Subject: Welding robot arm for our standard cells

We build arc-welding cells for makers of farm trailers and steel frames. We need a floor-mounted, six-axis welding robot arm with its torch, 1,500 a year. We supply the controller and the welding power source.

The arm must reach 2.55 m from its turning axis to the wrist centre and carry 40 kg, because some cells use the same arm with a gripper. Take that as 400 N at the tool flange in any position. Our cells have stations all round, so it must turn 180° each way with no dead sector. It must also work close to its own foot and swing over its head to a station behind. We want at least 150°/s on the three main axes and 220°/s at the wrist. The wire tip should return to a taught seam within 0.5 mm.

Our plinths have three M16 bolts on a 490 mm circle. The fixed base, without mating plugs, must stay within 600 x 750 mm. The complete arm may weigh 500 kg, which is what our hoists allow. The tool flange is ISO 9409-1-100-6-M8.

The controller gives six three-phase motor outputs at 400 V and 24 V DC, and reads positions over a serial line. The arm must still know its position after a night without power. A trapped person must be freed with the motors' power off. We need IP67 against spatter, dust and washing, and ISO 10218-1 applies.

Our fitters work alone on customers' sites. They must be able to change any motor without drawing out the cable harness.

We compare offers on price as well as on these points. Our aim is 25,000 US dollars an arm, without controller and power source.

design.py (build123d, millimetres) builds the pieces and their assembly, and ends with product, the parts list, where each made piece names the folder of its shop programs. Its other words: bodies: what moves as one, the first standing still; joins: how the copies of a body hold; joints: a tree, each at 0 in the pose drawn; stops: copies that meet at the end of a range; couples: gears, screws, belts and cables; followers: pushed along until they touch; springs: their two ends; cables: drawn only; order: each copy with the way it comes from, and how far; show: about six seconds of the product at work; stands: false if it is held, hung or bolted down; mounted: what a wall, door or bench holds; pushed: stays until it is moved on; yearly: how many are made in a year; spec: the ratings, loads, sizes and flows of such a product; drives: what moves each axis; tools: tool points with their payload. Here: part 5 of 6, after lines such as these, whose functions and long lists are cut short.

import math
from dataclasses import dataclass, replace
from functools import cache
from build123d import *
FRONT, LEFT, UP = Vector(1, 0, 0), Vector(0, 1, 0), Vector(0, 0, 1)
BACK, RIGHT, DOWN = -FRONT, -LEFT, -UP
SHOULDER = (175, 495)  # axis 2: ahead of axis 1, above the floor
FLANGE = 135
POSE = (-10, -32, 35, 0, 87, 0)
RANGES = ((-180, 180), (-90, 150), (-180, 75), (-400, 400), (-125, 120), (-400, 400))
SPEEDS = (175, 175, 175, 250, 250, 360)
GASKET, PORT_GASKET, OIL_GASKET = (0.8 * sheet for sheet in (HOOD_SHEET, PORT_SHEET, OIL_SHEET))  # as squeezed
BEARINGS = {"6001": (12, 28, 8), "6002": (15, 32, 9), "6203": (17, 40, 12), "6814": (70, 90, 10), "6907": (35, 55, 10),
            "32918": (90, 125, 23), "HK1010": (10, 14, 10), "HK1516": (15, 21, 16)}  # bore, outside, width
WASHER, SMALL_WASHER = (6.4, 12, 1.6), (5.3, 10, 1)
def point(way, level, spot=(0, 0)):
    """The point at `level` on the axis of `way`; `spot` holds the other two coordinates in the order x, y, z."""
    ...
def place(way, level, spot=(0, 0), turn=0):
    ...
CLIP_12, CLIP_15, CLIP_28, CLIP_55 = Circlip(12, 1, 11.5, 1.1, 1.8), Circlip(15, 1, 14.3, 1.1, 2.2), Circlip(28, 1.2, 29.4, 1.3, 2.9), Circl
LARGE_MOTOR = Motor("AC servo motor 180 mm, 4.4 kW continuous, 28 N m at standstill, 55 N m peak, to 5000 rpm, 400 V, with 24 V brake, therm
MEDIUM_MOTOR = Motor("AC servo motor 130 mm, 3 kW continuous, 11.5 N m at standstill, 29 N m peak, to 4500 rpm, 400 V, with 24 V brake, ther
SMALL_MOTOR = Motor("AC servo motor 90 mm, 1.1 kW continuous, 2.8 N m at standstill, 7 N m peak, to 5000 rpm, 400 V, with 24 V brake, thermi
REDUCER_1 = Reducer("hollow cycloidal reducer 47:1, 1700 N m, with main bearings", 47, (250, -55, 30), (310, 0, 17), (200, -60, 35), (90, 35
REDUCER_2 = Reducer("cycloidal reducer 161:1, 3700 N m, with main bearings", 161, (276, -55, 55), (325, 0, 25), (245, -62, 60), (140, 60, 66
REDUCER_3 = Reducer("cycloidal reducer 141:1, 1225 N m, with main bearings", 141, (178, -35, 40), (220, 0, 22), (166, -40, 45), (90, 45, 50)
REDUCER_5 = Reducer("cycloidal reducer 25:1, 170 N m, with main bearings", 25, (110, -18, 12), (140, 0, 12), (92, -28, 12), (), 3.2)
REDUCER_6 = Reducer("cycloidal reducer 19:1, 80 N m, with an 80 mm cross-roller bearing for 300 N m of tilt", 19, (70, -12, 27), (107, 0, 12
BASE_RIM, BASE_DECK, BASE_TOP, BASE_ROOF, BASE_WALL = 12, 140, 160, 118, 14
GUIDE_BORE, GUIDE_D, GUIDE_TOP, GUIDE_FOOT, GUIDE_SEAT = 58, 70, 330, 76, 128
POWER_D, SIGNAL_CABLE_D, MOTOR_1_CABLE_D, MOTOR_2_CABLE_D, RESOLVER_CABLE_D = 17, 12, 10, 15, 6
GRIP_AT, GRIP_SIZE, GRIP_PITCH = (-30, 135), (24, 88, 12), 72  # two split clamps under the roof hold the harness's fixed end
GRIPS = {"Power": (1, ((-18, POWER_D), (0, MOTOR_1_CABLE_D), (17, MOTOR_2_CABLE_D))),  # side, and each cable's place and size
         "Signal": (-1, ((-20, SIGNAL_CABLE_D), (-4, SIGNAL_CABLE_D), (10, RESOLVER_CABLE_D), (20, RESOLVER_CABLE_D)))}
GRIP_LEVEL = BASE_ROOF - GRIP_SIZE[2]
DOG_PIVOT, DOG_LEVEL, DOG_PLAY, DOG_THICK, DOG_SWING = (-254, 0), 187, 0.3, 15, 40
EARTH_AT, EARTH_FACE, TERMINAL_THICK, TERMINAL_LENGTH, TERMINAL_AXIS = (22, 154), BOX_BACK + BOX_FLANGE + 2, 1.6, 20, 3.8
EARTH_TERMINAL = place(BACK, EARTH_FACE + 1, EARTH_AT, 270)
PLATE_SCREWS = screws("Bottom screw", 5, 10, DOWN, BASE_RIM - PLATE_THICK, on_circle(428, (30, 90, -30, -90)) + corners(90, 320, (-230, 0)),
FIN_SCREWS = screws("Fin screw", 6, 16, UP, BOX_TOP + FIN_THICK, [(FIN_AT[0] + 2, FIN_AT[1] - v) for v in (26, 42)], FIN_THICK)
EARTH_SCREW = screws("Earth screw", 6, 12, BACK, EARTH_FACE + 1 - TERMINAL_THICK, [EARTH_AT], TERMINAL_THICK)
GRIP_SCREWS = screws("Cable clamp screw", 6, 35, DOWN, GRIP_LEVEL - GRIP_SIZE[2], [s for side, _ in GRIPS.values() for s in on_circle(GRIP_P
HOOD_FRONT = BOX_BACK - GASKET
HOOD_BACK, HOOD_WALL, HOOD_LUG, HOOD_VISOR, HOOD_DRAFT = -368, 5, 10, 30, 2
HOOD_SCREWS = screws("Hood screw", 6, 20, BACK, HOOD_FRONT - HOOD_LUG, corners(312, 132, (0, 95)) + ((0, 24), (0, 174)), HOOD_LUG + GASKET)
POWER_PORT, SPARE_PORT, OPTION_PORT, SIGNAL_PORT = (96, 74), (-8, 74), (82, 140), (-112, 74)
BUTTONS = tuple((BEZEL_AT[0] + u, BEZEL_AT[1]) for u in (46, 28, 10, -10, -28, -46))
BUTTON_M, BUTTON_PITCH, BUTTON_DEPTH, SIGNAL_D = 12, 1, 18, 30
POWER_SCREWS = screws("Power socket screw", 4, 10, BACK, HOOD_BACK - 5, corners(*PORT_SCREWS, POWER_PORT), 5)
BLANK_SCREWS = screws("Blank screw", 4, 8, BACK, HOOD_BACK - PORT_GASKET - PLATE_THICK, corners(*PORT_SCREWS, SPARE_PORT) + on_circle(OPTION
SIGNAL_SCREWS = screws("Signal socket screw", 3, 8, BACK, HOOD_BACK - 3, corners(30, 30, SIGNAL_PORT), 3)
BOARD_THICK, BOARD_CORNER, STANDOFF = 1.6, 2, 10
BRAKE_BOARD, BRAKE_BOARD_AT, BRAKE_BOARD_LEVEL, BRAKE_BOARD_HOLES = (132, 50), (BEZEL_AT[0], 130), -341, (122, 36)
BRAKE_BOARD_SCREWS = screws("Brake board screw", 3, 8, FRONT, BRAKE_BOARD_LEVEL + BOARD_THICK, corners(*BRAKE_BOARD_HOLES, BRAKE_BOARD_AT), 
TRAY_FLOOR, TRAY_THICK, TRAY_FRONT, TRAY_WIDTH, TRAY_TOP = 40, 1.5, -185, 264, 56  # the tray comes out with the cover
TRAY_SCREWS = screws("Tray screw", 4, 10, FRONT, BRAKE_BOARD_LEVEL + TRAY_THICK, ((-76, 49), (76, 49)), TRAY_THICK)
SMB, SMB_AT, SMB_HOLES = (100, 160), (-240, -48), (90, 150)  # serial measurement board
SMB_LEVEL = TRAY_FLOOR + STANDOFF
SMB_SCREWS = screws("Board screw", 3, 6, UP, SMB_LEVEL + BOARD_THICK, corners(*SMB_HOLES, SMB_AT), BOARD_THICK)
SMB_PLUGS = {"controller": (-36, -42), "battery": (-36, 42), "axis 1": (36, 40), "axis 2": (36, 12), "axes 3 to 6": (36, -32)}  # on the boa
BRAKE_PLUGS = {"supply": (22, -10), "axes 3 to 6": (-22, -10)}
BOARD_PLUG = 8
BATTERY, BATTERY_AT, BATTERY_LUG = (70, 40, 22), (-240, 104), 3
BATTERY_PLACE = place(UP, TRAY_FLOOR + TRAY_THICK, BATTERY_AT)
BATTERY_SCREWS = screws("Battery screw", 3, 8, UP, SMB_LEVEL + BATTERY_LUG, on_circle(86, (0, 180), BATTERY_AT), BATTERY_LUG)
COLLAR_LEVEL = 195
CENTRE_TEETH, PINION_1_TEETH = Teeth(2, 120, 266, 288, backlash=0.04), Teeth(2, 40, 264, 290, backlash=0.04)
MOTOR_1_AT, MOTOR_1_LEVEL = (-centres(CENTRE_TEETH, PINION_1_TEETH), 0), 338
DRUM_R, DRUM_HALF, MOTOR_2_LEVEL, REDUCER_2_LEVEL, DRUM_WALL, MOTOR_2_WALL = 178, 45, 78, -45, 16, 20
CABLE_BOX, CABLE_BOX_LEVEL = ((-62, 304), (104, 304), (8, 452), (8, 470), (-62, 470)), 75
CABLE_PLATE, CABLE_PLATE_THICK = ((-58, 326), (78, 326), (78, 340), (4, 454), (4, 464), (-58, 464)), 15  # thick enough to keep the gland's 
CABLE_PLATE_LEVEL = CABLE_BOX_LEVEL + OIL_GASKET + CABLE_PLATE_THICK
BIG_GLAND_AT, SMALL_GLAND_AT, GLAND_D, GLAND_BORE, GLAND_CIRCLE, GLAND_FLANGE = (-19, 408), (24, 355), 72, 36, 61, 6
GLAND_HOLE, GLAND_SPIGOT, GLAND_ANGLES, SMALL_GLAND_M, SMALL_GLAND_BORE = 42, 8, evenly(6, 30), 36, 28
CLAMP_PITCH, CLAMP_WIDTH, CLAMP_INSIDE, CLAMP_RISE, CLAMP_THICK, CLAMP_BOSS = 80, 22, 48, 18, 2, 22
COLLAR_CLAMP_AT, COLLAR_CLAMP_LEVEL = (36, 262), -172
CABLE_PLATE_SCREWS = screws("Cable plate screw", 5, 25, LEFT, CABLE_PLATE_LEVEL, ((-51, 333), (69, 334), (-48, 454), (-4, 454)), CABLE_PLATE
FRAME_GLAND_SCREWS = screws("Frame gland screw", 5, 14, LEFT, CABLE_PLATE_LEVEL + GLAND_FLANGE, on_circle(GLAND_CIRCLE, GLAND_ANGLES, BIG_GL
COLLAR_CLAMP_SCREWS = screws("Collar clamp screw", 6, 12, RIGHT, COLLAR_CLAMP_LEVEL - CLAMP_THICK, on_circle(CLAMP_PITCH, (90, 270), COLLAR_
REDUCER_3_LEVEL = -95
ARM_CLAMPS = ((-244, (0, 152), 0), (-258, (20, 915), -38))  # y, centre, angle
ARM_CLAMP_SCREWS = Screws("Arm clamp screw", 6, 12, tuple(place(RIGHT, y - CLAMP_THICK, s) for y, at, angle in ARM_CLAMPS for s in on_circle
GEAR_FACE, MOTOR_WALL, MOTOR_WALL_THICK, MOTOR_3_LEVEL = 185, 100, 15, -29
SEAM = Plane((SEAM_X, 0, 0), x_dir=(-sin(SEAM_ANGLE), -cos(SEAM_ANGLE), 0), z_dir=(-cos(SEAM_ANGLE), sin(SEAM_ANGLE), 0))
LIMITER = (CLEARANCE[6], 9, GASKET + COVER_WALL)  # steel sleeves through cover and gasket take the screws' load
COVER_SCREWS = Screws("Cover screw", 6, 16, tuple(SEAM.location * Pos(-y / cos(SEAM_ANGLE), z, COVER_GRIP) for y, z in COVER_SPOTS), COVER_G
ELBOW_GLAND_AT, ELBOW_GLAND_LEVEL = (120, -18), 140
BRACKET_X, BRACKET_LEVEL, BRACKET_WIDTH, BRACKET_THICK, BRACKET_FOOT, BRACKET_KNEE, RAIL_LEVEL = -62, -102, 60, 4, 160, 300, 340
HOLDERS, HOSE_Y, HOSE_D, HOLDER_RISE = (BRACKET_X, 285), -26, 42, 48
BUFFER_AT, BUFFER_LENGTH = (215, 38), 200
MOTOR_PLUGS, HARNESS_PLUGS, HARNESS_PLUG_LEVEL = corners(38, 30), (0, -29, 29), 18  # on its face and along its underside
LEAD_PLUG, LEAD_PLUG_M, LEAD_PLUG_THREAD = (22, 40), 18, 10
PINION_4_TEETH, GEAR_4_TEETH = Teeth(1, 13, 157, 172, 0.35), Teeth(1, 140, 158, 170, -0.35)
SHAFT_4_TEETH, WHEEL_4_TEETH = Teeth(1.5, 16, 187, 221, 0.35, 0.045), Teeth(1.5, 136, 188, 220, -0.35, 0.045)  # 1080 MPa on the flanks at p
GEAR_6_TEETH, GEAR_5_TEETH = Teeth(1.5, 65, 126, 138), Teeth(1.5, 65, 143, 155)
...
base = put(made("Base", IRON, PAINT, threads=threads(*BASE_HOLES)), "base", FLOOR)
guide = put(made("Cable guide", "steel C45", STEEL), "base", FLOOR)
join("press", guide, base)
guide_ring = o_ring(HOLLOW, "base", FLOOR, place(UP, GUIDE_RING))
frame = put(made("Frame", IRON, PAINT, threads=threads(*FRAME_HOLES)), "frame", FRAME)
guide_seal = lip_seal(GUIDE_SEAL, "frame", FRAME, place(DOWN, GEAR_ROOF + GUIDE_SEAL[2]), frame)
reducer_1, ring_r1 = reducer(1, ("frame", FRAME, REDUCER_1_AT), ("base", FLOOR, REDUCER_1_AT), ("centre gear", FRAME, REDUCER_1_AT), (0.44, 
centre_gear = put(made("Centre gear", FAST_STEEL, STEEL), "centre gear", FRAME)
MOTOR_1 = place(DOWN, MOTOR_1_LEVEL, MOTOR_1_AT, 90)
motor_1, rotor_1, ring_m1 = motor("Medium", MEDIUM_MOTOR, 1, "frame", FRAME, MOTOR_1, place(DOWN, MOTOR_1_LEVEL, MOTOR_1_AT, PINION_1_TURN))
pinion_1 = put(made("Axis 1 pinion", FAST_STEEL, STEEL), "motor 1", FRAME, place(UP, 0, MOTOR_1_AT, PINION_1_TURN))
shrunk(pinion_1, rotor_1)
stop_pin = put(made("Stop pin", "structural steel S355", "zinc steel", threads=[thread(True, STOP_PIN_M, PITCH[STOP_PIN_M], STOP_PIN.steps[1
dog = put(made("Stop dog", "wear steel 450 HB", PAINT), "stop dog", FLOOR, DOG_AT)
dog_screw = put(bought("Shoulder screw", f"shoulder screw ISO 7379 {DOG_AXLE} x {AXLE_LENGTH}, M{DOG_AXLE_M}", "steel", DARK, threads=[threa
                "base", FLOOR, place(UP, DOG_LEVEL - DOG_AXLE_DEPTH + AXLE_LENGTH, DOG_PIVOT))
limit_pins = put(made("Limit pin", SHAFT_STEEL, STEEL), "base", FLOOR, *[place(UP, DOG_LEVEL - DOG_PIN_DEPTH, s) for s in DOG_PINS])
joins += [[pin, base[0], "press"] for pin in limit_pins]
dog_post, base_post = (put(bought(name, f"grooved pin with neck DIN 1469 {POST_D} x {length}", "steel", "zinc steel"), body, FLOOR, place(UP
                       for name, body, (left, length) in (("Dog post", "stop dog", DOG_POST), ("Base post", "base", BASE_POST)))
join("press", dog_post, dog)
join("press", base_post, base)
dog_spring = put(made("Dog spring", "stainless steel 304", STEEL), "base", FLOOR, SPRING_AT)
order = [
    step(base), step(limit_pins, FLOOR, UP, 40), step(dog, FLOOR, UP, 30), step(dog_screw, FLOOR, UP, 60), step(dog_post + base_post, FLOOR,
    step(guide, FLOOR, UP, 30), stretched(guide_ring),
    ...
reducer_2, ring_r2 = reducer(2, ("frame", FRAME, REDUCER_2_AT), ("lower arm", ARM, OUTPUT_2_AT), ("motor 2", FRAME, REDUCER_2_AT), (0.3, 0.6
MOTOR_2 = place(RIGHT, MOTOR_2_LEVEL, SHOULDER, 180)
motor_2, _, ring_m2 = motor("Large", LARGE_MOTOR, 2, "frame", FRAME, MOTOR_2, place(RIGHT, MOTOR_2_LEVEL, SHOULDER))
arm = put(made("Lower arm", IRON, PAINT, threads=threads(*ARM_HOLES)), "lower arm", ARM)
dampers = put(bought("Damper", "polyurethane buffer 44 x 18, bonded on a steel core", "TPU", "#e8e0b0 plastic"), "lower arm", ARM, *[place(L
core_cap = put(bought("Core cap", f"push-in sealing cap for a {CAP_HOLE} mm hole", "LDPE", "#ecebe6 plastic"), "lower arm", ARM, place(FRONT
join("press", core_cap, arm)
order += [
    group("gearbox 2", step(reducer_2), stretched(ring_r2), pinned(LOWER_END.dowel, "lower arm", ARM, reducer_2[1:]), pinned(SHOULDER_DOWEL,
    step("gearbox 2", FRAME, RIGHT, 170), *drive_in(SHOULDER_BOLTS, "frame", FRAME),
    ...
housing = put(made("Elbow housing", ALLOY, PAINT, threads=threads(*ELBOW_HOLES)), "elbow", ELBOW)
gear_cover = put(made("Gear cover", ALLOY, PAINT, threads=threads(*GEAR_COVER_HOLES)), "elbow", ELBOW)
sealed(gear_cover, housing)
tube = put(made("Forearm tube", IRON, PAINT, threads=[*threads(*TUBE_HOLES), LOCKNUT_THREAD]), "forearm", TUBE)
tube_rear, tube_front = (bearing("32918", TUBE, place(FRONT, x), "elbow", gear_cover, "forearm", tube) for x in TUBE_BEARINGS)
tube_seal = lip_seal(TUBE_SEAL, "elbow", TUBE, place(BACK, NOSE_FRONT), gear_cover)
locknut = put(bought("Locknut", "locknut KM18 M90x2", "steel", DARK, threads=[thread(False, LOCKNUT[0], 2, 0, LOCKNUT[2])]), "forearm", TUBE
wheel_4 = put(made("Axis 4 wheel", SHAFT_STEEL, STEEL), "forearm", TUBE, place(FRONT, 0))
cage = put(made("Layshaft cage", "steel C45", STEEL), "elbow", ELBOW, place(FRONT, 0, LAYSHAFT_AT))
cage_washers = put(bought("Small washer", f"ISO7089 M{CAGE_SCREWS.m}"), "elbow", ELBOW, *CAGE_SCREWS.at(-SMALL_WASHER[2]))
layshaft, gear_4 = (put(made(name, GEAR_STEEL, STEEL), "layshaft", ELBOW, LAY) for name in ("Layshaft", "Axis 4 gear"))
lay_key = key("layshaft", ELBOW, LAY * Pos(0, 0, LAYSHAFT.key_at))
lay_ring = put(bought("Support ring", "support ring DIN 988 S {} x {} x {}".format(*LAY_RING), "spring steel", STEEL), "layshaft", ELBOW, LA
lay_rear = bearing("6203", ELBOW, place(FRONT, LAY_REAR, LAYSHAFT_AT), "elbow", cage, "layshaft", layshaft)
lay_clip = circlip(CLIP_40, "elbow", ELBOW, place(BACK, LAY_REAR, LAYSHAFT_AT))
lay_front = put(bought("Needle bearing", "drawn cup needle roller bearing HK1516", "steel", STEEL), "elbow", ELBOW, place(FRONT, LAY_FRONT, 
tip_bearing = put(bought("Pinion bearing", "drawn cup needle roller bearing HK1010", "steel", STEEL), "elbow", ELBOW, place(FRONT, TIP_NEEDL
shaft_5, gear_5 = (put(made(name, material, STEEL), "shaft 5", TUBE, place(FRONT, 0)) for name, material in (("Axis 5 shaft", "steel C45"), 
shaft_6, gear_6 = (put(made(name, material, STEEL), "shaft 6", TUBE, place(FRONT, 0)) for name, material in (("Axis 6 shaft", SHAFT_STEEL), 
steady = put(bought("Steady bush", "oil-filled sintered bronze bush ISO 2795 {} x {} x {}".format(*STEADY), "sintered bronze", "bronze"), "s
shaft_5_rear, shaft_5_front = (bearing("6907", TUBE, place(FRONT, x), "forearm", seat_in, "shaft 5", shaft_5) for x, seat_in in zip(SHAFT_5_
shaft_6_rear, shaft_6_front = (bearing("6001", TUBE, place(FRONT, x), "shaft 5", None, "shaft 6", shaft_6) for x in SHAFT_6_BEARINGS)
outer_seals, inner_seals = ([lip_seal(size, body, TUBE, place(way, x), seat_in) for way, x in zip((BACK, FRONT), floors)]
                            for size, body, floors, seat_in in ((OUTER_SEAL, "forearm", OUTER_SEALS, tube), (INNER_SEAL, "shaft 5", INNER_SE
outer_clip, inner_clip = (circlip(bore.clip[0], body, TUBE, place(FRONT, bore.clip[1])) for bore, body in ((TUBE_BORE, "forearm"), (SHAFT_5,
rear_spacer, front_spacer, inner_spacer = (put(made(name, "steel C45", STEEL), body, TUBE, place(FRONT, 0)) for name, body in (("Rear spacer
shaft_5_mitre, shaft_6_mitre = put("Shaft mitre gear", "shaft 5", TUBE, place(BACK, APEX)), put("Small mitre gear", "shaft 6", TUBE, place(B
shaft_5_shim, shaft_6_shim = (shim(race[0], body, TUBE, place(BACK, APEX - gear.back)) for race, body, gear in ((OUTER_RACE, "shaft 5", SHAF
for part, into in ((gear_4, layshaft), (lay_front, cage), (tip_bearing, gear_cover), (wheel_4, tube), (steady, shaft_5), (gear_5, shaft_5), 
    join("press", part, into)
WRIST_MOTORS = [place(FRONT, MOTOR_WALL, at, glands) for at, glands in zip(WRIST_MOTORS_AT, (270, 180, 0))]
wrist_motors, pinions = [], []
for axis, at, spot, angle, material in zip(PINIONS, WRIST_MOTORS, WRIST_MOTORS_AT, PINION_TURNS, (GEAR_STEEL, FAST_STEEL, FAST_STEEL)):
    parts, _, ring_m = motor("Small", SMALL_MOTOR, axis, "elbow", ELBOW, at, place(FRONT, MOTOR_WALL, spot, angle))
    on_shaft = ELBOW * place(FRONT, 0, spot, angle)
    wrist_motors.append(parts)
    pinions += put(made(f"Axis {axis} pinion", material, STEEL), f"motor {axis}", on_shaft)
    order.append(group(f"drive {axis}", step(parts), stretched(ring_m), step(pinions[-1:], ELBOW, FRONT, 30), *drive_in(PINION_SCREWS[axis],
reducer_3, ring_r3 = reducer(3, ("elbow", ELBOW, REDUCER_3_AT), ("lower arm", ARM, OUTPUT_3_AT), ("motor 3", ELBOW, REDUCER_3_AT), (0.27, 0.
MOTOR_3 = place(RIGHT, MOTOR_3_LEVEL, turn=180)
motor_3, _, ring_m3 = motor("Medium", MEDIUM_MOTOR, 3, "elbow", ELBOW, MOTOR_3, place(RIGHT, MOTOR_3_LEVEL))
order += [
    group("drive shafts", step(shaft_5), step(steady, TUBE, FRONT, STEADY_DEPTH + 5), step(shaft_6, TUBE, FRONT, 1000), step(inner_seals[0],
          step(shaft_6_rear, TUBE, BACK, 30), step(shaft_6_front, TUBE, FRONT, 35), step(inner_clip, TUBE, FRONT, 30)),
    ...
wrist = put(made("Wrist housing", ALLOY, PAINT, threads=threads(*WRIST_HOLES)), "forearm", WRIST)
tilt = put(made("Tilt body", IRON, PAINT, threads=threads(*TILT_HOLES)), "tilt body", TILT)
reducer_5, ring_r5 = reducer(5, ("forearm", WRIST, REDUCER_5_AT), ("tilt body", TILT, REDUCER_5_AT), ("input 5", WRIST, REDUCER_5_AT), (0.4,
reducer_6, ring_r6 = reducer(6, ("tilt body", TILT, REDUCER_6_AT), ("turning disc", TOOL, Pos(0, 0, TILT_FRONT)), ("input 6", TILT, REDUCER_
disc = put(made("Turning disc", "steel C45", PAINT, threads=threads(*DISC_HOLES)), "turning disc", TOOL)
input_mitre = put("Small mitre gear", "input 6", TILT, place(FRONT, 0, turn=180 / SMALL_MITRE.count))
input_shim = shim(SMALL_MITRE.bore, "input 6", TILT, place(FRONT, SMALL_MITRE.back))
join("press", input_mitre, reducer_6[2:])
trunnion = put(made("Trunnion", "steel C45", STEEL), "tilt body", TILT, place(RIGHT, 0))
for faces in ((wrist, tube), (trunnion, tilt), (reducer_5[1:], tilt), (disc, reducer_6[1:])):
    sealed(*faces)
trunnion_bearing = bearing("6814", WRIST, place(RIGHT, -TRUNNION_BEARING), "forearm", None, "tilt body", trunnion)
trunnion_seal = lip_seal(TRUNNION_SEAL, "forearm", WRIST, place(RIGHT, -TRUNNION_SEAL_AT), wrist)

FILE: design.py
tilt_shaft = put(made("Tilt shaft", "steel C45", STEEL), "tilt shaft", WRIST, place(RIGHT, 0))
tilt_mitre = put("Small mitre gear", "tilt shaft", TILT, place(RIGHT, 0))
tilt_shim = shim(CROSS_MITRE.bore, "tilt shaft", TILT, place(RIGHT, -SMALL_MITRE.back))
join("press", tilt_mitre, tilt_shaft)
tilt_spacer = put(made("Long spacer", "steel C45", STEEL), "tilt shaft", TILT, place(RIGHT, 0))
tilt_middle = put(made("Middle spacer", "steel C45", STEEL), "tilt shaft", TILT, place(RIGHT, 0))
tilt_inner, tilt_outer = (bearing("6002", TILT, place(RIGHT, -y), "tilt body", trunnion, "tilt shaft", tilt_shaft) for y in (INNER_BEARING, OUTER_BEARING))

order += [
    group("gearbox 5", step(reducer_5), stretched(ring_r5), pinned(TILT_DOWEL, "tilt body", TILT, reducer_5[1:]), pinned(REDUCER_5_DOWEL, "forearm", WRIST, reducer_5)),
    group("gearbox 6", step(reducer_6), stretched(ring_r6), step(input_shim, TILT, BACK, 20), step(input_mitre, TILT, BACK, 20), pinned(REDUCER_6_DOWEL, "tilt body", TILT, reducer_6)),
    group("tool flange", step(disc), pinned(DISC_DOWELS, "turning disc", TOOL, disc)),
    group("tilt", step(tilt), step("gearbox 6", TILT, FRONT, 50), *drive_in(REDUCER_6_SCREWS, "tilt body", TILT)),
    group("tilt bearing", step(trunnion), step(trunnion_bearing, TILT, LEFT, 40)),
    group("tilt spindle", step(tilt_shaft), step(tilt_outer, TILT, LEFT, 90), step(tilt_middle, TILT, LEFT, 80), step("tilt bearing", TILT, LEFT, 90), step(tilt_inner, TILT, LEFT, 60), step(tilt_spacer, TILT, LEFT, 50),
          step(tilt_shim, TILT, LEFT, 20), step(tilt_mitre, TILT, LEFT, 20)),
]
wrist_steps = [
    step(wrist), step(trunnion_seal, WRIST, RIGHT, 30), step("tilt", WRIST, FRONT, 170),
    step("gearbox 5", WRIST, LEFT, 50), *drive_in(REDUCER_5_SCREWS, "forearm", WRIST), *drive_in(TILT_BOLTS, "tilt body", TILT),
    step("tilt spindle", WRIST, RIGHT, 100), *drive_in(TRUNNION_SCREWS, "tilt body", TILT),
]

for name, material, finish in (("Cross shaft", GEAR_STEEL, STEEL), ("Bearing sleeve", "aluminium 6061-T6", "aluminium"), ("Idler pin", "steel C45", STEEL), ("Idler", GEAR_STEEL, STEEL), ("Wrist wheel", GEAR_STEEL, STEEL),
                               ("Short spacer", "steel C45", STEEL), ("Wrist gasket", "rubber NBR", "black rubber")):
    made(name, material, finish)
made("Wrist cover", ALLOY, PAINT, threads=threads(*LID_HOLES))
trains, wheel_steps = {}, {}
for axis, way, mitre, gear, shim_bore, spacing, wheel_body in ((5, LEFT, "Cross mitre gear", CROSS_MITRE, BEARINGS["6002"][0], "Short spacer", "input 5"), (6, RIGHT, "Small mitre gear", SMALL_MITRE, CROSS_MITRE.bore, "Long spacer", "tilt shaft")):
    body, side = f"cross shaft {axis}", sum(way)
    shaft, sleeve = put("Cross shaft", body, WRIST, place(way, 0, CROSS_AT)), put("Bearing sleeve", "forearm", WRIST, place(way, 0, CROSS_AT))
    bevel = put(mitre, body, WRIST, place(way, 0, CROSS_AT, 180 / gear.count))
    middle, last = (put(name, body, WRIST, place(way, 0, CROSS_AT)) for name in ("Middle spacer", spacing))
    inner, outer = (bearing("6002", WRIST, place(way, side * y, CROSS_AT), "forearm", sleeve, body, shaft) for y in (INNER_BEARING, OUTER_BEARING))
    pin, idler = put("Idler pin", "forearm", WRIST, place(way, 0, IDLER_AT)), put("Idler", f"idler {axis}", WRIST, place(way, 0, IDLER_AT, 180 / IDLER_TEETH.count))
    idler_bearing = bearing("6001", WRIST, place(way, side * IDLER_BEARING, IDLER_AT), f"idler {axis}", idler, "forearm", pin)
    wheel = put("Wrist wheel", wheel_body, WRIST, place(way, 0))
    wheel_steps[axis] = [step(key(wheel_body, WRIST, place(way, side * WHEEL_KEY)), WRIST, FRONT, 10), step(wheel, WRIST, way, 20), step(circlip(CLIP_15, wheel_body, WRIST, place(way, side * WHEEL_TEETH.z1)), WRIST, way, 10)]
    for part, into in ((bevel, shaft), (pin, wrist), (wheel, reducer_5[2:] if axis == 5 else tilt_shaft)):
        join("press", part, into)
    trains[axis] = (wheel[0], idler[0], shaft[0], bevel[0])
    order += [group(body, step(shaft), step(outer, WRIST, -way, 90), step(middle, WRIST, -way, 80), step(sleeve, WRIST, -way, 90), step(inner, WRIST, -way, 60), step(last, WRIST, -way, 50),
                    step(shim(shim_bore, body, WRIST, place(way, side * gear.back, CROSS_AT)), WRIST, -way, 40), step(bevel, WRIST, -way, 40)),
              group(f"idler {axis}", step(idler), step(idler_bearing, WRIST, -way, 15), step(circlip(CLIP_28, f"idler {axis}", WRIST, place(-way, side * IDLER_BEARING, IDLER_AT)), WRIST, -way, 10))]
    wrist_steps += [step(body, WRIST, way, 100), step(pin, WRIST, way, 25)]
wrist_steps += drive_in(CHEEK_SLEEVE_SCREWS, "forearm", WRIST)
for axis, way, side in ((5, LEFT, WRIST), (6, RIGHT, WRIST * Rot(180, 0, 0))):
    wrist_steps += [*wheel_steps[axis], step(f"idler {axis}", WRIST, way, 20), step(circlip(CLIP_12, "forearm", side, place(LEFT, IDLER_LIP, IDLER_AT)), WRIST, way, 10),
                    step(put("Wrist gasket", "forearm", side, place(LEFT, CHEEK_OUT)), WRIST, way, 30),
                    step(put("Wrist cover", "forearm", side * Pos(0, OIL_GASKET, 0)), WRIST, way, 30), step(plugs(LID_PLUG, "forearm", side * Pos(0, OIL_GASKET, 0)), WRIST, way, 15)]
order += [
    group("wrist", *wrist_steps, *drive_in(both_cheeks(LID_JOINT), "forearm", WRIST), step("tool flange", TOOL, UP, 20), *drive_in(DISC_SCREWS, "turning disc", TOOL)),
    step("wrist", TUBE, FRONT, 80),
    *[{"put": [bolt], "path": [way_in(TUBE, BACK * 90), way_in(TUBE, Vector(0, p.position.Y, p.position.Z) * 2)]} for bolt, p in zip(screwed(WRIST_BOLTS, "forearm", TUBE), WRIST_BOLTS.places)],
]

# ---------------------------------------------------------------- harness fittings, boards and covers
GLAND = bought("Flanged gland", "flanged cable gland 36 with gasket and three-way insert", "PA6", PAINT)
cable_plate = put(made("Cable plate", SHEET, PAINT, threads=threads(*CABLE_PLATE_HOLES)), "frame", FRAME, CABLE_PLATE_AT)
plate_gasket = put(made("Plate gasket", "rubber NBR", "black rubber"), "frame", FRAME, CABLE_PLATE_AT * Pos(0, 0, CABLE_PLATE_THICK))
frame_gland = put(GLAND, "frame", FRAME, place(LEFT, CABLE_PLATE_LEVEL, BIG_GLAND_AT, 180))
motor_gland = put(bought("Threaded gland", f"cable gland M{SMALL_GLAND_M}x1.5 with four-way insert", "PA6", BLACK, threads=[thread(True, SMALL_GLAND_M, 1.5, 0, -GLAND_SPIGOT)]), "frame", FRAME, place(LEFT, CABLE_PLATE_LEVEL, SMALL_GLAND_AT))
elbow_gland = put(GLAND, "elbow", ELBOW, place(FRONT, ELBOW_GLAND_LEVEL, ELBOW_GLAND_AT))
plug_block = put(bought("Plug block", "plug block with seven keyed sockets, 600 V 25 A", "PA6", "grey plastic", threads=threads(PLUG_SOCKETS)), "elbow", ELBOW, JUNCTION_PLACE)
lead_plugs = put(bought("Lead plug", "keyed round plug with locking nut, 600 V 25 A", "zinc", "chrome", 0.05, threads=[thread(True, LEAD_PLUG_M, PLUG_SOCKETS.pitch, 0, -LEAD_PLUG_THREAD)]), "elbow", ELBOW * JUNCTION_PLACE, *PLUG_SOCKETS.places)
jaws = [[put(bought(f"{kind} cable clamp", f"half of a split clamp for {len(lanes)} cables", "PA6", BLACK), "base", FLOOR, Pos(GRIP_AT[0], side * GRIP_AT[1], GRIP_LEVEL) * Rot(0, over, 0))[0] for kind, (side, lanes) in GRIPS.items()]
        for over in (0, 180)]
made("Harness clamp", "steel DC01", PAINT)
COLLAR_CLAMP = place(RIGHT, COLLAR_CLAMP_LEVEL, COLLAR_CLAMP_AT, 90)
collar_clamp = put("Harness clamp", "frame", FRAME, COLLAR_CLAMP)
arm_clamps = put("Harness clamp", "lower arm", ARM, *[place(RIGHT, *clamp) for clamp in ARM_CLAMPS])
motor_cover = put(made("Motor cover", "PC-ABS", "#ecebe6 plastic"), "elbow", ELBOW, SEAM.location)
cover_gasket = put(made("Cover gasket", "rubber NBR", "black rubber"), "elbow", ELBOW, SEAM.location)
washers = put(bought("Washer", f"ISO7089 M{COVER_SCREWS.m}"), "elbow", ELBOW, *COVER_SCREWS.at(-WASHER[2]))
limiters = put(bought("Limiter", "knurled compression limiter for M6, {1} x {2:g}".format(*LIMITER), "steel", "zinc steel"), "elbow", ELBOW, *COVER_SCREWS.at(-COVER_SCREWS.grip))
joins += [[sleeve, motor_cover[0], "press"] for sleeve in limiters]
hood_stops = put("Washer", "base", FLOOR, *HOOD_SCREWS.at(-HOOD_SCREWS.grip))
fin = put(made("Cable fin", SHEET, PAINT), "base", FLOOR, FIN_PLACE)

bottom_plate = put(made("Bottom plate", "steel DC01", "zinc steel"), "base", FLOOR)
sealed(bottom_plate, base)
earth_terminal = put(bought("Earth terminal", "ring terminal M6 for 4 mm2, with toothed washer", "copper", "tin"), "base", FLOOR, EARTH_TERMINAL)
tray = put(made("Board tray", "galvanised steel DX51D", "zinc steel"), "base", FLOOR)
standoffs = put(bought("Standoff", f"STANDOFF M3x{STANDOFF}"), "base", FLOOR, *[place(UP, TRAY_FLOOR, s) for s in TRAY_POSTS])
joins += [[post, tray[0], "press"] for post in standoffs]
measurement_board = put(made("Measurement board", "FR4", "green plastic"), "base", FLOOR, place(UP, SMB_LEVEL, SMB_AT))
battery = put(bought("Battery", "lithium battery pack 3.6 V 5.2 Ah with protection, thermistor and plug", "ABS", "blue plastic", 0.09), "base", FLOOR, BATTERY_PLACE)
hood = put(made("Connector cover", ALLOY, "black paint", threads=threads(*HOOD_HOLES)), "base", FLOOR)
hood_gasket = put(made("Hood gasket", "rubber NBR", "black rubber"), "base", FLOOR, place(FRONT, HOOD_FRONT))
port_gaskets = [put(made(name, "rubber NBR", "black rubber"), "base", FLOOR, place(BACK, HOOD_BACK, port))[0] for name, port in (("Port gasket", SPARE_PORT), ("Option gasket", OPTION_PORT))]
blanks = [put(made(name, "steel DC01", "dark grey paint"), "base", FLOOR, place(BACK, HOOD_BACK - PORT_GASKET, port))[0] for name, port in (("Blanking plate", SPARE_PORT), ("Option plate", OPTION_PORT))]
power_socket = put(bought("Power socket", "heavy-duty modular socket, 500 V, 3 poles of 70 A and 24 of 25 A, keyed, with gasket and earth contact", "aluminium", "grey paint"), "base", FLOOR, place(BACK, HOOD_BACK, POWER_PORT))
signal_socket = put(bought("Signal socket", "round 8-pole socket, 60 V 5 A, keyed, with gasket", "zinc", "chrome"), "base", FLOOR, place(BACK, HOOD_BACK, SIGNAL_PORT))
buttons = put(bought("Brake button", "sealed push button M12x1, 24 V 3 A", "PA6", "dark grey plastic", threads=[thread(True, BUTTON_M, BUTTON_PITCH, 0, -8)]), "base", FLOOR, *[place(BACK, HOOD_BACK, s) for s in BUTTONS])
BRAKE_BOARD_PLACE = place(FRONT, BRAKE_BOARD_LEVEL, BRAKE_BOARD_AT)
brake_board = put(made("Brake board", "FR4", "green plastic"), "base", FLOOR, BRAKE_BOARD_PLACE)

order += [
    step(plate_gasket, FRAME, LEFT, 60), step(cable_plate, FRAME, LEFT, 60), *drive_in(CABLE_PLATE_SCREWS, "frame", FRAME), step(frame_gland + motor_gland, FRAME, LEFT, 20), *drive_in(FRAME_GLAND_SCREWS, "frame", FRAME),
    *plug_in(MEDIUM_MOTOR, "frame", FRAME, MOTOR_1), *plug_in(LARGE_MOTOR, "frame", FRAME, MOTOR_2), *plug_in(MEDIUM_MOTOR, "elbow", ELBOW, MOTOR_3),
    step(collar_clamp, FRAME, RIGHT, 30), *drive_in(COLLAR_CLAMP_SCREWS, "frame", FRAME), step(arm_clamps, ARM, RIGHT, 30), *drive_in(ARM_CLAMP_SCREWS, "lower arm", ARM),
    step(elbow_gland, ELBOW, FRONT, 30), *drive_in(ELBOW_GLAND_SCREWS, "elbow", ELBOW),
    {"put": plug_block, "path": [way_in(ELBOW, move) for move in (BACK * 40, LEFT * 12, BACK * 160)]}, *drive_in(JUNCTION_SCREWS, "elbow", ELBOW),
    step(lead_plugs[:len(MOTOR_PLUGS)], ELBOW, BACK, 15), step(lead_plugs[len(MOTOR_PLUGS):], ELBOW, DOWN, 15), group("cover", step(motor_cover), step(limiters, ELBOW * SEAM.location, DOWN, 10)),
    step(cover_gasket, ELBOW * SEAM.location, UP, 260), step("cover", ELBOW * SEAM.location, UP, 260), step(washers, ELBOW * SEAM.location, UP, 20), *drive_in(COVER_SCREWS, "elbow", ELBOW),
    step(fin, FLOOR, UP, 20), *drive_in(FIN_SCREWS, "base", FLOOR), *[step(pair, FLOOR, DOWN, 120) for pair in jaws], *drive_in(GRIP_SCREWS, "base", FLOOR),
    step(bottom_plate, FLOOR, DOWN, 50), *drive_in(PLATE_SCREWS, "base", FLOOR), step(earth_terminal, FLOOR, BACK, 40), *drive_in(EARTH_SCREW, "base", FLOOR),
    group("tray", step(tray), step(standoffs, FLOOR, DOWN, 15)),
    group("connectors", step(hood), step(port_gaskets, FLOOR, BACK, 55), step(buttons + blanks + power_socket + signal_socket, FLOOR, BACK, 55), *drive_in(BLANK_SCREWS, "base", FLOOR), *drive_in(POWER_SCREWS, "base", FLOOR), *drive_in(SIGNAL_SCREWS, "base", FLOOR),
          step(brake_board, FLOOR, FRONT, 70), *drive_in(BRAKE_BOARD_SCREWS, "base", FLOOR), step("tray", FLOOR, FRONT, 70), *drive_in(TRAY_SCREWS, "base", FLOOR),
          step(measurement_board + battery, FLOOR, UP, 20), *drive_in(SMB_SCREWS, "base", FLOOR), *drive_in(BATTERY_SCREWS, "base", FLOOR)),
    step(hood_gasket, FLOOR, BACK, 10), step(hood_stops, FLOOR, BACK, 10), step("connectors", FLOOR, BACK, 130), *drive_in(HOOD_SCREWS, "base", FLOOR),
]

# ---------------------------------------------------------------- welding dress
bracket = put(made("Hose bracket", "stainless steel 304", "#c9c2b8 paint", threads=threads(*RAIL_HOLES)), "elbow", ELBOW)
holders = put(bought("Hose holder", "hose holder 42 mm", "PA6", BLACK), "elbow", ELBOW, *[place(UP, RAIL_LEVEL + BRACKET_THICK, (x, HOSE_Y)) for x in HOLDERS])
wire_buffer = put(bought("Wire buffer", "welding wire buffer with its post", "ABS", "#d8322a plastic"), "elbow", ELBOW, place(UP, RAIL_LEVEL + BRACKET_THICK, BUFFER_AT))
RING_SIDES = [TUBE * Pos(RING_AT, 0, 0) * Rot(0, 0, angle) for angle in (0, 180)]
clamp_halves = [put(bought(f"Forearm clamp {hand}", "two-piece arm clamp with brass thread inserts and an eye for a 42 mm hose", "PA6", "#5c574e plastic", threads=threads(RING_THREADS)), "forearm", side) for hand, side in zip(("right", "left"), RING_SIDES)]
for half in clamp_halves:
    join("clamp", half, tube)
torch_plate = put(made("Torch plate", "aluminium 6061-T6", "dark grey paint"), "turning disc", TOOL)
torch_pilot = put(made("Torch pilot", "aluminium 6061-T6", "aluminium"), "turning disc", TOOL)
join("press", torch_pilot, torch_plate)
NOZZLE_AT = place(UP, TORCH_NECK[-1][1], (TORCH_NECK[-1][0], 0))
TORCH = "water-cooled MIG robot torch 400 A with wire drive and insulated mount"
torch = put(bought("Torch", TORCH, "aluminium", BLACK, 1.9, threads=[*threads(TORCH_SCREWS.tapped()), thread(True, TORCH_THREAD[0], 1, 0, TORCH_THREAD[1], NOZZLE_AT)]), "turning disc", TOOL)
nozzle = put(bought("Nozzle", "gas nozzle with contact tip, M16x1", "copper", "copper", threads=[thread(False, TORCH_THREAD[0], 1, 0, TORCH_THREAD[1] + 2)]), "turning disc", TOOL, NOZZLE_AT)

order += [
    step(bracket, ELBOW, UP, 200), *drive_in(BRACKET_SCREWS, "elbow", ELBOW), *drive_in(RAIL_SCREW, "elbow", ELBOW),
    step(holders + wire_buffer, ELBOW, UP, 20), *drive_in(HOLDER_SCREWS, "elbow", ELBOW), *drive_in(BUFFER_SCREWS, "elbow", ELBOW),
    *[step(half, side, RIGHT, 80) for half, side in zip(clamp_halves, RING_SIDES)], *[s for side in RING_SIDES for s in drive_in(RING_SCREWS, "forearm", side)],
    group("torch mount", step(torch_plate), step(torch_pilot, TOOL, DOWN, 25)),
    group("torch", step(torch), step(nozzle, TOOL, UP, 20), pinned(TORCH_DOWELS, "turning disc", TOOL, torch), step("torch mount", TOOL, UP, 20), *drive_in(TORCH_SCREWS, "turning disc", TOOL)),
    pinned(TOOL_PIN, "turning disc", TOOL, disc), step("torch", TOOL, UP, 20), *drive_in(TOOL_SCREWS, "turning disc", TOOL),
]


# ================================================================ joints and drives
def hinge(name, on, moves, link, way, spot=(0, 0), level=0, **more):
    return {"name": name, "type": "hinge", "on": on, "moves": moves, "at": list((link * place(way, level, spot)).position), "axis": way_in(link, way), **more}


def main_axis(number, *where, **more):
    return hinge(f"axis {number}", *where, **more, range=[limit - POSE[number - 1] for limit in RANGES[number - 1]])


def geared(follows, drive, ratio, follower, driver, **more):
    return {"follows": follows, "drive": drive, "ratio": ratio, "between": [follower, driver], **more}


def spur(follows, drive, teeth, driver_teeth, follower, driver):
    return geared(follows, drive, -driver_teeth.count / teeth.count, follower, driver)

joints = [
    main_axis(1, "base", "frame", FLOOR, UP, level=COLLAR_LEVEL),
    main_axis(2, "frame", "lower arm", ARM, LEFT, level=REDUCER_2_LEVEL),
    main_axis(3, "lower arm", "elbow", ELBOW, LEFT, level=REDUCER_3_LEVEL),
    main_axis(4, "elbow", "forearm", TUBE, FRONT, level=TUBE_BEARINGS[1]),
    main_axis(5, "forearm", "tilt body", WRIST, LEFT),
    main_axis(6, "tilt body", "turning disc", TILT, FRONT, level=DISC_BACK, after={"axis 5": -90}),
    hinge("stop dog", "base", "stop dog", FLOOR, UP, DOG_PIVOT, DOG_LEVEL, range=[-DOG_SWING, DOG_SWING]),
    hinge("centre gear", "frame", "centre gear", FRAME, UP, level=CENTRE_TEETH.z0),
    hinge("motor 1", "frame", "motor 1", FRAME, UP, MOTOR_1_AT, MOTOR_1_LEVEL),
    hinge("motor 2", "frame", "motor 2", FRAME, LEFT, SHOULDER, MOTOR_2_LEVEL),
    hinge("motor 3", "elbow", "motor 3", ELBOW, LEFT, level=MOTOR_3_LEVEL),
    hinge("layshaft", "elbow", "layshaft", ELBOW, FRONT, LAYSHAFT_AT, GEAR_FACE),
    hinge("motor 4", "elbow", "motor 4", ELBOW, FRONT, WRIST_MOTORS_AT[0], MOTOR_WALL),
    hinge("input 5", "forearm", "input 5", WRIST, LEFT, level=CHEEK_OUT),
    hinge("input 6", "tilt body", "input 6", TILT, FRONT, level=TILT_FRONT),
    hinge("tilt shaft", "tilt body", "tilt shaft", TILT, RIGHT, level=-CHEEK_IN),
]
couples = [
    geared("centre gear", "axis 1", REDUCER_1.ratio, reducer_1[2], reducer_1[1], unit=True),
    spur("motor 1", "centre gear", PINION_1_TEETH, CENTRE_TEETH, pinion_1[0], centre_gear[0]),
    geared("motor 2", "axis 2", REDUCER_2.ratio, reducer_2[2], reducer_2[1], unit=True),
    geared("motor 3", "axis 3", -REDUCER_3.ratio, reducer_3[2], reducer_3[1], unit=True),
    spur("layshaft", "axis 4", SHAFT_4_TEETH, WHEEL_4_TEETH, layshaft[0], wheel_4[0]),
    spur("motor 4", "layshaft", PINION_4_TEETH, GEAR_4_TEETH, pinions[0], gear_4[0]),
    geared("input 5", "axis 5", -REDUCER_5.ratio, reducer_5[2], reducer_5[1], unit=True),
    geared("input 6", "axis 6", -REDUCER_6.ratio, reducer_6[2], reducer_6[1], unit=True),
    geared("tilt shaft", "input 6", -1, tilt_mitre[0], input_mitre[0]),
]
for axis, way, last, shaft_mitre, shaft_gear in ((5, LEFT, "input 5", shaft_5_mitre, gear_5), (6, RIGHT, "tilt shaft", shaft_6_mitre, gear_6)):
    wheel, idler, cross_shaft, bevel = trains[axis]
    joints += [hinge(f"idler {axis}", "forearm", f"idler {axis}", WRIST, way, IDLER_AT, sum(way) * IDLER_BEARING),
               hinge(f"cross shaft {axis}", "forearm", f"cross shaft {axis}", WRIST, way, CROSS_AT, sum(way) * CHEEK_IN),
               hinge(f"shaft {axis}", "forearm", f"shaft {axis}", TUBE, BACK, level=SHAFT_5_BEARINGS[1]),
               hinge(f"motor {axis}", "elbow", f"motor {axis}", ELBOW, BACK, WRIST_MOTORS_AT[axis - 4], MOTOR_WALL)]
    couples += [spur(f"idler {axis}", last, IDLER_TEETH, WHEEL_TEETH, idler, wheel),
                spur(f"cross shaft {axis}", f"idler {axis}", CROSS_TEETH, IDLER_TEETH, cross_shaft, idler),
                geared(f"shaft {axis}", f"cross shaft {axis}", -1, shaft_mitre[0], bevel),
                spur(f"motor {axis}", f"shaft {axis}", PINION_5_TEETH, GEAR_5_TEETH, pinions[axis - 4], shaft_gear[0])]

# Rated torque at the joint: motor torque x ratio x 0.8, or the reducer's rating where that is less. The peak, for speeding up, is 2 to 2.5 times that.
# Top speed is held for under a second at a time, and the controller lowers it where load and reach would pass a motor's short-time rating.
TORQUES = ((1290, 3200), (3600, 7000), (1225, 3000), (205, 450), (170, 420), (80, 180))
COUPLED = {5: {"with": "axis 4"}, 6: {"with": "axis 5"}}
drives = [{"joint": f"axis {k + 1}", "by": [parts[0], parts[-1]], "rated": TORQUES[k][0], "peak": TORQUES[k][1], "speed": SPEEDS[k], "brake": True, **COUPLED.get(k + 1, {})}
          for k, parts in enumerate((motor_1, motor_2, motor_3, *wrist_motors))]

# ================================================================ cables
def at(body, link, spot, way):
    return [body, [round(v, 2) for v in (link * Pos(spot)).position], way_in(link, Vector(way).normalized())]


def cable(d, finish, *through):
    return {"d": d, "finish": finish, "through": list(through)}


# The three cables of the arm harness lie in a row under the clamps, and in a triangle in the glands.
ROW, TRIANGLE = ((0, 0), (15, 0), (-15, 0)), ((0, -8.5), (6.5, 7), (-6.5, 7))


def lane(k, body, link, spot, way, across, pattern=ROW):
    way = Vector(way).normalized()
    across = (Vector(across) - way * way.dot(Vector(across))).normalized()
    return at(body, link, Vector(spot) + across * pattern[k][0] + way.cross(across) * pattern[k][1], way)


def clamped(k, body, link, clamp, sense=1):
    """Where a cable of the row passes under a harness clamp."""
    frame = Plane(clamp)
    return lane(k, body, link, frame.origin + frame.z_dir * (CLAMP_RISE / 2), frame.y_dir * sense, frame.x_dir)


LOOP_LEVEL = 52


def grip_lane(kind, k):
    side, lanes = GRIPS[kind]
    return side * GRIP_AT[1] + lanes[k][0]


def service_loop(start, side, centre, r, levels, end):
    """From a plug in the connector cover out to one side, round `centre`, and back to `end`: the slack that lets the cover be drawn out with its boards."""
    (x0, y0, _), (x, y), way = start[1], centre, LEFT * side
    turn_out, turn_in = y0 + side * (x - r - x0), end[1] + side * (end[0] - x - r)
    out = [((x - r, v, levels[0]), way) for v in ([turn_out, y] if abs(y - turn_out) > 10 else [y])]
    back = [((x + r, v, level), -way) for v, level in ((y, levels[1]), (turn_in, levels[2]))]
    return (start, *[at("base", FLOOR, *p) for p in (*out, ((x, y + side * r, (levels[0] + levels[1]) / 2), FRONT), *back)])


def power_loop(k, across, r):
    return service_loop(on_socket(POWER_PORT, across), -1, (-196, 20), r, (94, 104, 104), (GRIP_AT[0] - GRIP_SIZE[0] / 2, grip_lane("Power", k)))


def resolver_loop(k, plug, r):
    return service_loop(on_measurement_board(plug, FRONT), 1, (-123, 18), r, (60, 62, 94), (GRIP_AT[0] - GRIP_SIZE[0] / 2, grip_lane("Signal", k)))


def brake_loop():
    end = (-168, -112, 98)
    return (*service_loop(on_brake_board("axes 3 to 6", FRONT), 1, (-250, -28), 41, (119, 119, 116), end), at("base", FLOOR, end, (1, -0.1, -0.25)))


def up_the_guide(kind, k, spot, top=GUIDE_TOP):
    """A cable's way through its clamp under the base's roof, in a free loop round the front of the drum, and up the guide."""
    side, y = GRIPS[kind][0], grip_lane(kind, k)
    return (*[at("base", FLOOR, (GRIP_AT[0] + u * GRIP_SIZE[0] / 2, y, GRIP_LEVEL), FRONT) for u in (-1, 1)],
            at("base", FLOOR, (abs(y) + 10, 0.6 * y, 74), (0, -side, -0.4)), at("base", FLOOR, (spot[0] + BASE_ROOF - LOOP_LEVEL, spot[1], LOOP_LEVEL), BACK),
            at("base", FLOOR, (*spot, BASE_ROOF), UP), at("frame", FRAME, (*spot, top), UP))


def on_measurement_board(plug, way):
    return at("base", FLOOR, (SMB_AT[0] + SMB_PLUGS[plug][0], SMB_AT[1] + SMB_PLUGS[plug][1], SMB_LEVEL + BOARD_THICK + BOARD_PLUG), way)


def on_brake_board(plug, way):
    return at("base", FLOOR, (BRAKE_BOARD_PLACE * Pos(*BRAKE_PLUGS[plug], BOARD_THICK + BOARD_PLUG)).position, way)


def on_socket(port, across=0, up=0):
    return at("base", FLOOR, (HOOD_BACK + SOCKET_DEPTH, port[0] + across, port[1] + up), FRONT)


def on_motor(body, link, seat_at, unit, side):
    return at(body, link * seat_at, unit.socket(side), BACK)


def on_lead_plug(k, way, across=0):
    return at("elbow", ELBOW * JUNCTION_PLACE * PLUG_SOCKETS.places[k], (across, 0, LEAD_PLUG[1]), way)


def arm_harness(k):
    """From the top of the cable guide to the elbow's plug block. The loop at the elbow is long enough to lie round the lower arm's end when the upper arm bends over backward."""
    gland, elbow_gland = point(LEFT, CABLE_BOX_LEVEL, BIG_GLAND_AT), point(FRONT, ELBOW_GLAND_LEVEL, ELBOW_GLAND_AT)
    on_frame = (((-60, 180, 372), (-0.6, 0.25, -0.75), (0.7, 0.6, -0.2)), ((-112, 150, 262), (-0.5, -0.55, -0.65), (0.2, 0.7, -0.7)), ((-170, 62, 228), (-0.34, -0.94, 0), DOWN),
                ((-170, -62, 228), (0.34, -0.94, 0), DOWN), ((-90, -157, 244), (0.87, -0.5, 0.16), DOWN))
    on_arm = (((-2, -262, 299), (-0.02, -0.02, 1), FRONT), ((-12, -264, 440), (-0.2, 0, 1), FRONT), ((-52, -262, 599), (-0.2, 0, 1), FRONT), ((-62, -262, 742), (0.1, 0, 1), FRONT), ((-33, -266, 848), (0.5, 0, 1), FRONT))
    on_elbow = (((176, -308, 74), (0.6, 0, 0.8), (0.8, 0, -0.6)), ((308, -120, 92), (0.35, 0.9, -0.25), DOWN), ((346, 100, 34), (-0.25, 0.95, -0.25), (-0.7, 0, -0.7)), ((266, 144, -2), (-0.9, -0.2, -0.35), RIGHT))
    return [lane(k, "frame", FRAME, gland + RIGHT * 8, LEFT, BACK, TRIANGLE), lane(k, "frame", FRAME, gland + LEFT * 53, LEFT, BACK, TRIANGLE),
            *[lane(k, "frame", FRAME, *p) for p in on_frame], lane(k, "frame", FRAME, point(RIGHT, COLLAR_CLAMP_LEVEL - CLAMP_RISE / 2, COLLAR_CLAMP_AT), FRONT, DOWN),
            lane(k, "lower arm", ARM, (6, -262, 0), (-0.2, 0, 1), FRONT), clamped(k, "lower arm", ARM, place(RIGHT, *ARM_CLAMPS[0])), *[lane(k, "lower arm", ARM, *p) for p in on_arm], clamped(k, "lower arm", ARM, place(RIGHT, *ARM_CLAMPS[1])),
            *[lane(k, "elbow", ELBOW, *p) for p in on_elbow],
            lane(k, "elbow", ELBOW, elbow_gland + FRONT * 40, BACK, RIGHT, TRIANGLE), lane(k, "elbow", ELBOW, elbow_gland + BACK * 8, BACK, RIGHT, TRIANGLE), on_lead_plug(len(MOTOR_PLUGS) + k, DOWN)]


# Supply, from the controller's cabinet through the two sockets in the connector cover:
#   drive rails     six three-phase outputs, 0 to 400 V, each limited by its drive; rated and peak 21 and 41 A on axis 2, 8 and 20 A on axes 1 and 3, 2.2 and 5 A on axes 4 to 6
#   earth           from the power socket to its own screw in the base, and by a core of each motor cable to the motors, which bond the frame and the elbow
#   brake rail      24 V DC, fused at 6 A in the cabinet, by the power socket to the brake board; the brake contactor's release line feeds all six brakes through diodes, and each button lifts one;
#                   a 33 V suppressor at each coil ends its current at once, so the brakes close in their rated time;
#                   with the cabinet dead, a 24 V battery pack takes its plug's place in the power socket and feeds the buttons alone
#   signal rail     24 V DC, 0.3 A, by the signal socket to the measurement board, which makes 5 V for itself; without it the board goes on reading the resolvers from its 3.6 V battery
#   thermistors     one loop through all six motors, from two poles of the power socket to the controller's over-temperature input; the brake board passes it on to axes 3 to 6
# Axis 1:        motor, brake and thermistor by a 10 mm bundle (4 x 2.5 + 4 x 0.5 mm2) from the power socket, where the brake board's lead joins it; resolver by a 6 mm cable from the measurement board
# Axis 2:        the same, by a 15 mm bundle (4 x 6 + 4 x 0.5 mm2)
# Axes 3 to 6:   motors by the orange cable (4 x 2.5 + 9 x 1 mm2), resolvers by the first black one, brakes and thermistors by the second, to the elbow's plug block;
#                each motor's power lead and resolver lead end there in one keyed plug
# Motors 1 to 3 take their two leads by one keyed plug on the motor, so a motor is changed with the harness in place. The harness is wired and tested on the bench,
# and drawn in from the frame with its glands: its base ends are contact modules that clip into the power socket, and the boards' plugs.
# Every lead from the connector cover to the base lies in a loop with 150 mm or more of slack, so the cover and its tray can be drawn out and laid down while wired.
# Axis 1 twists the cables between the clamps in the base and the frame's glands, over 0.7 m; they are robot cables for 360 degrees a metre, insulated for 90 C.
# Stop:          the stop buttons on pendant and cabinet open the brake contactor; the drives hold the arm until the brakes have closed, and then the two motor contactors open
ORANGE, JACKET = "#e8641e plastic", "black rubber"
MOTOR_GLAND = point(LEFT, CABLE_BOX_LEVEL, SMALL_GLAND_AT)
EARTH_LOOP = (((-330, 50, 68), RIGHT), ((-330, -56, 68), RIGHT), ((-315, -76, 82), (1, 0, 1)), ((-300, -56, 96), LEFT), ((-305, 4, 108), (0, 1, 0.3)), ((-288, 22, 115), (1, 0, 0.1)))


def through_motor_gland(x, z):
    return [at("frame", FRAME, MOTOR_GLAND + Vector(x, y, z), LEFT) for y in (-6, 41)]


cables = [
    cable(POWER_D, ORANGE, *power_loop(0, -10, 88), *up_the_guide("Power", 0, (-15, 6)), *arm_harness(0)),
    cable(SIGNAL_CABLE_D, JACKET, *resolver_loop(1, "axes 3 to 6", 41), *up_the_guide("Signal", 1, (-1, -19)), *arm_harness(1)),
    cable(SIGNAL_CABLE_D, JACKET, *brake_loop(), *up_the_guide("Signal", 0, (-14, -10)), *arm_harness(2)),
    cable(MOTOR_1_CABLE_D, JACKET, *power_loop(1, 7, 71), *up_the_guide("Power", 1, (2, 19), 320), *through_motor_gland(-8, 0),
          at("frame", FRAME, (12, 152, 404), UP), at("frame", FRAME, (-50, 148, 474), (-1, 0, 0.5)), on_motor("frame", FRAME, MOTOR_1, MEDIUM_MOTOR, -1)),
    cable(MOTOR_2_CABLE_D, JACKET, *power_loop(2, 22, 55), *up_the_guide("Power", 2, (15, 4), 320), *through_motor_gland(5, 0),
          at("frame", FRAME, (30, 214, 400), (-0.1, 0.8, 0.6)), on_motor("frame", FRAME, MOTOR_2, LARGE_MOTOR, 1)),
    cable(RESOLVER_CABLE_D, JACKET, *resolver_loop(3, "axis 1", 59), *up_the_guide("Signal", 3, (20, -9), 320), *through_motor_gland(-3, -10),
          at("frame", FRAME, (12, 170, 400), UP), at("frame", FRAME, (-44, 164, 478), (-1, -0.1, 0.6)), on_motor("frame", FRAME, MOTOR_1, MEDIUM_MOTOR, 1)),
    cable(RESOLVER_CABLE_D, JACKET, *resolver_loop(2, "axis 2", 51), *up_the_guide("Signal", 2, (12, -12), 320), *through_motor_gland(-3, 10),
          at("frame", FRAME, (30, 216, 450), (0, 0.7, 0.7)), on_motor("frame", FRAME, MOTOR_2, LARGE_MOTOR, -1)),
    cable(8, JACKET, on_socket(POWER_PORT, -24, 10), at("base", FLOOR, (-324, 44, 92), (0, -1, 0.3)), at("base", FLOOR, (-305, -26, 120), RIGHT), on_brake_board("supply", BACK)),
    cable(8, JACKET, on_socket(SIGNAL_PORT), at("base", FLOOR, (-302, -100, 92), (1, 0.3, 0.1)), on_measurement_board("controller", DOWN)),
    cable(4, "red plastic", at("base", FLOOR, (BATTERY_AT[0], BATTERY_AT[1] - BATTERY[1] / 2, SMB_LEVEL + 4), RIGHT), at("base", FLOOR, (-268, 14, 78), (-0.4, -1, 0.1)), on_measurement_board("battery", DOWN)),
    cable(5, "#9bc53d plastic", on_socket(POWER_PORT, -26, -6), *[at("base", FLOOR, *p) for p in EARTH_LOOP], at("base", FLOOR, (EARTH_TERMINAL * Pos(TERMINAL_LENGTH, 0, TERMINAL_AXIS)).position, UP)),
    *[cable(3, JACKET, *[at("base", FLOOR, (x, *spot), FRONT) for x in (HOOD_BACK + BUTTON_DEPTH, BRAKE_BOARD_LEVEL)]) for spot in BUTTONS],
]
LEADS = (  # motor, its seat, its plug, and for its two leads the points on their way
    (MEDIUM_MOTOR, MOTOR_3, 2, [((-79, 166, 88), (-0.7, 0, -0.7))], [((-83, 178, 88), (-0.7, 0, -0.7))]),
    (SMALL_MOTOR, WRIST_MOTORS[0], 1, [], []),
    (SMALL_MOTOR, WRIST_MOTORS[1], 0, [((-100, 124, 150), (-0.7, -0.6, 0.3)), ((-118, 10, 200), (0.2, -1, 0.1))], [((-98, 128, 162), (-0.7, -0.6, 0.3)), ((-108, 10, 236), (0.2, -1, 0.1))]),
    (SMALL_MOTOR, WRIST_MOTORS[2], 3, [], []),
)
for unit, seat_at, plug, *ways in LEADS:
    for d, finish, side, way in zip((8, RESOLVER_CABLE_D), (ORANGE, JACKET), (1, -1), ways):
        cables.append(cable(d, finish, on_lead_plug(plug, UP, -4 * side), *[at("elbow", ELBOW, *p) for p in way], on_motor("elbow", ELBOW, seat_at, unit, side)))

# The welding dress: the hose carries current, gas and water, and the thin conduit the wire, by way of its buffer.
# Both come from the cell's wire feeder, and are drawn from behind the elbow on
HOSE_LEVEL = RAIL_LEVEL + BRACKET_THICK + HOLDER_RISE
cables += [
    cable(HOSE_D, JACKET, at("elbow", ELBOW, (-376, -30, 347), (1, 0, 0.3)), *[at("elbow", ELBOW, (x, HOSE_Y, HOSE_LEVEL), FRONT) for x in HOLDERS], at("forearm", TUBE, (RING_AT, 0, RING_RISE), FRONT),
          at("forearm", TUBE, (950, 118, 30), (0.7, 0.25, -0.65)), at("forearm", WRIST, (-90, 150, -110), (1, 0, -0.2)), at("turning disc", TOOL, (TORCH_AT - 20, -TORCH_BODY[1] / 2, FLANGE - TORCH_BODY[2] / 2), (0.3, 1, 0))),
    cable(9, JACKET, at("elbow", ELBOW, (-376, 2, 340), (1, 0, 0.2)), at("elbow", ELBOW, (-60, 26, 362), FRONT),
          at("elbow", ELBOW, (BUFFER_AT[0] - BUFFER_LENGTH / 2, BUFFER_AT[1], RAIL_LEVEL + BRACKET_THICK + BUFFER_RISE - 46), (1, 0, 0.6))),
    cable(9, JACKET, at("elbow", ELBOW, (BUFFER_AT[0] + BUFFER_LENGTH / 2, BUFFER_AT[1], RAIL_LEVEL + BRACKET_THICK + BUFFER_RISE - 23), (1, 0, -0.3)), at("forearm", TUBE, (RING_AT, 42, RING_RISE + 20), (1, 0.1, -0.3)),
          at("forearm", TUBE, (950, 150, 40), (0.7, 0.25, -0.65)), at("forearm", WRIST, (-60, 186, -80), (1, 0, 0)), at("turning disc", TOOL, (TORCH_AT + 30, 0, FLANGE - TORCH_BODY[2]), UP)),
]

SHOW = [{"move": {f"axis {k + 1}": angle for k, angle in enumerate(angles)}, "seconds": seconds, **more} for angles, seconds, more in (
    ((35, 48, -20, 0, -28, -30), 1.2, {}),
    ((32, 66, -24, 20, -50, -35), 0.6, {}),
    ((-14, 66, -24, -20, -50, 35), 1.8, {"steady": True}),
    ((-20, 30, -45, -60, -40, 60), 0.8, {}),
    ((-40, -10, -30, 45, -135, 0), 0.9, {}),
    ((0, 0, 0, 0, 0, 0), 0.9, {}))]

if __name__ == "__main__":
    assembly = Compound(children=[
        *[p * make_base() for p in places["Base"]],  # Base
        *[p * make_cable_guide() for p in places["Cable guide"]],  # Cable guide
        *[p * make_frame() for p in places["Frame"]],  # Frame
        *[p * make_centre_gear() for p in places["Centre gear"]],  # Centre gear
        *[p * make_axis_1_pinion() for p in places["Axis 1 pinion"]],  # Axis 1 pinion
        *[p * make_stop_pin() for p in places["Stop pin"]],  # Stop pin
        *[p * make_stop_dog() for p in places["Stop dog"]],  # Stop dog
        *[p * make_limit_pin() for p in places["Limit pin"]],  # Limit pin
        *[p * make_dog_spring() for p in places["Dog spring"]],  # Dog spring
        *[p * make_lower_arm() for p in places["Lower arm"]],  # Lower arm
        *[p * make_elbow_housing() for p in places["Elbow housing"]],  # Elbow housing
        *[p * make_gear_cover() for p in places["Gear cover"]],  # Gear cover
        *[p * make_forearm_tube() for p in places["Forearm tube"]],  # Forearm tube
        *[p * make_axis_4_wheel() for p in places["Axis 4 wheel"]],  # Axis 4 wheel
        *[p * make_layshaft() for p in places["Layshaft"]],  # Layshaft
        *[p * make_layshaft_cage() for p in places["Layshaft cage"]],  # Layshaft cage
        *[p * make_axis_4_gear() for p in places["Axis 4 gear"]],  # Axis 4 gear
        *[p * make_axis_5_shaft() for p in places["Axis 5 shaft"]],  # Axis 5 shaft
        *[p * make_axis_5_gear() for p in places["Axis 5 gear"]],  # Axis 5 gear
        *[p * make_axis_6_shaft() for p in places["Axis 6 shaft"]],  # Axis 6 shaft
        *[p * make_axis_6_gear() for p in places["Axis 6 gear"]],  # Axis 6 gear
        *[p * make_rear_spacer() for p in places["Rear spacer"]],  # Rear spacer
        *[p * make_front_spacer() for p in places["Front spacer"]],  # Front spacer
        *[p * make_inner_spacer() for p in places["Inner spacer"]],  # Inner spacer
        *[p * make_axis_4_pinion() for p in places["Axis 4 pinion"]],  # Axis 4 pinion
        *[p * make_axis_5_pinion() for p in places["Axis 5 pinion"]],  # Axis 5 pinion
        *[p * make_axis_6_pinion() for p in places["Axis 6 pinion"]],  # Axis 6 pinion
        *[p * make_wrist_housing() for p in places["Wrist housing"]],  # Wrist housing
        *[p * make_tilt_body() for p in places["Tilt body"]],  # Tilt body
        *[p * make_turning_disc() for p in places["Turning disc"]],  # Turning disc
        *[p * make_trunnion() for p in places["Trunnion"]],  # Trunnion
        *[p * make_tilt_shaft() for p in places["Tilt shaft"]],  # Tilt shaft
        *[p * make_long_spacer() for p in places["Long spacer"]],  # Long spacer
        *[p * make_cross_shaft() for p in places["Cross shaft"]],  # Cross shaft
        *[p * make_bearing_sleeve() for p in places["Bearing sleeve"]],  # Bearing sleeve
        *[p * make_idler_pin() for p in places["Idler pin"]],  # Idler pin
        *[p * make_idler() for p in places["Idler"]],  # Idler
        *[p * make_wrist_wheel() for p in places["Wrist wheel"]],  # Wrist wheel
        *[p * make_short_spacer() for p in places["Short spacer"]],  # Short spacer
        *[p * make_middle_spacer() for p in places["Middle spacer"]],  # Middle spacer
        *[p * make_wrist_gasket() for p in places["Wrist gasket"]],  # Wrist gasket
        *[p * make_wrist_cover() for p in places["Wrist cover"]],  # Wrist cover
        *[p * make_cable_plate() for p in places["Cable plate"]],  # Cable plate
        *[p * make_plate_gasket() for p in places["Plate gasket"]],  # Plate gasket
        *[p * make_harness_clamp() for p in places["Harness clamp"]],  # Harness clamp
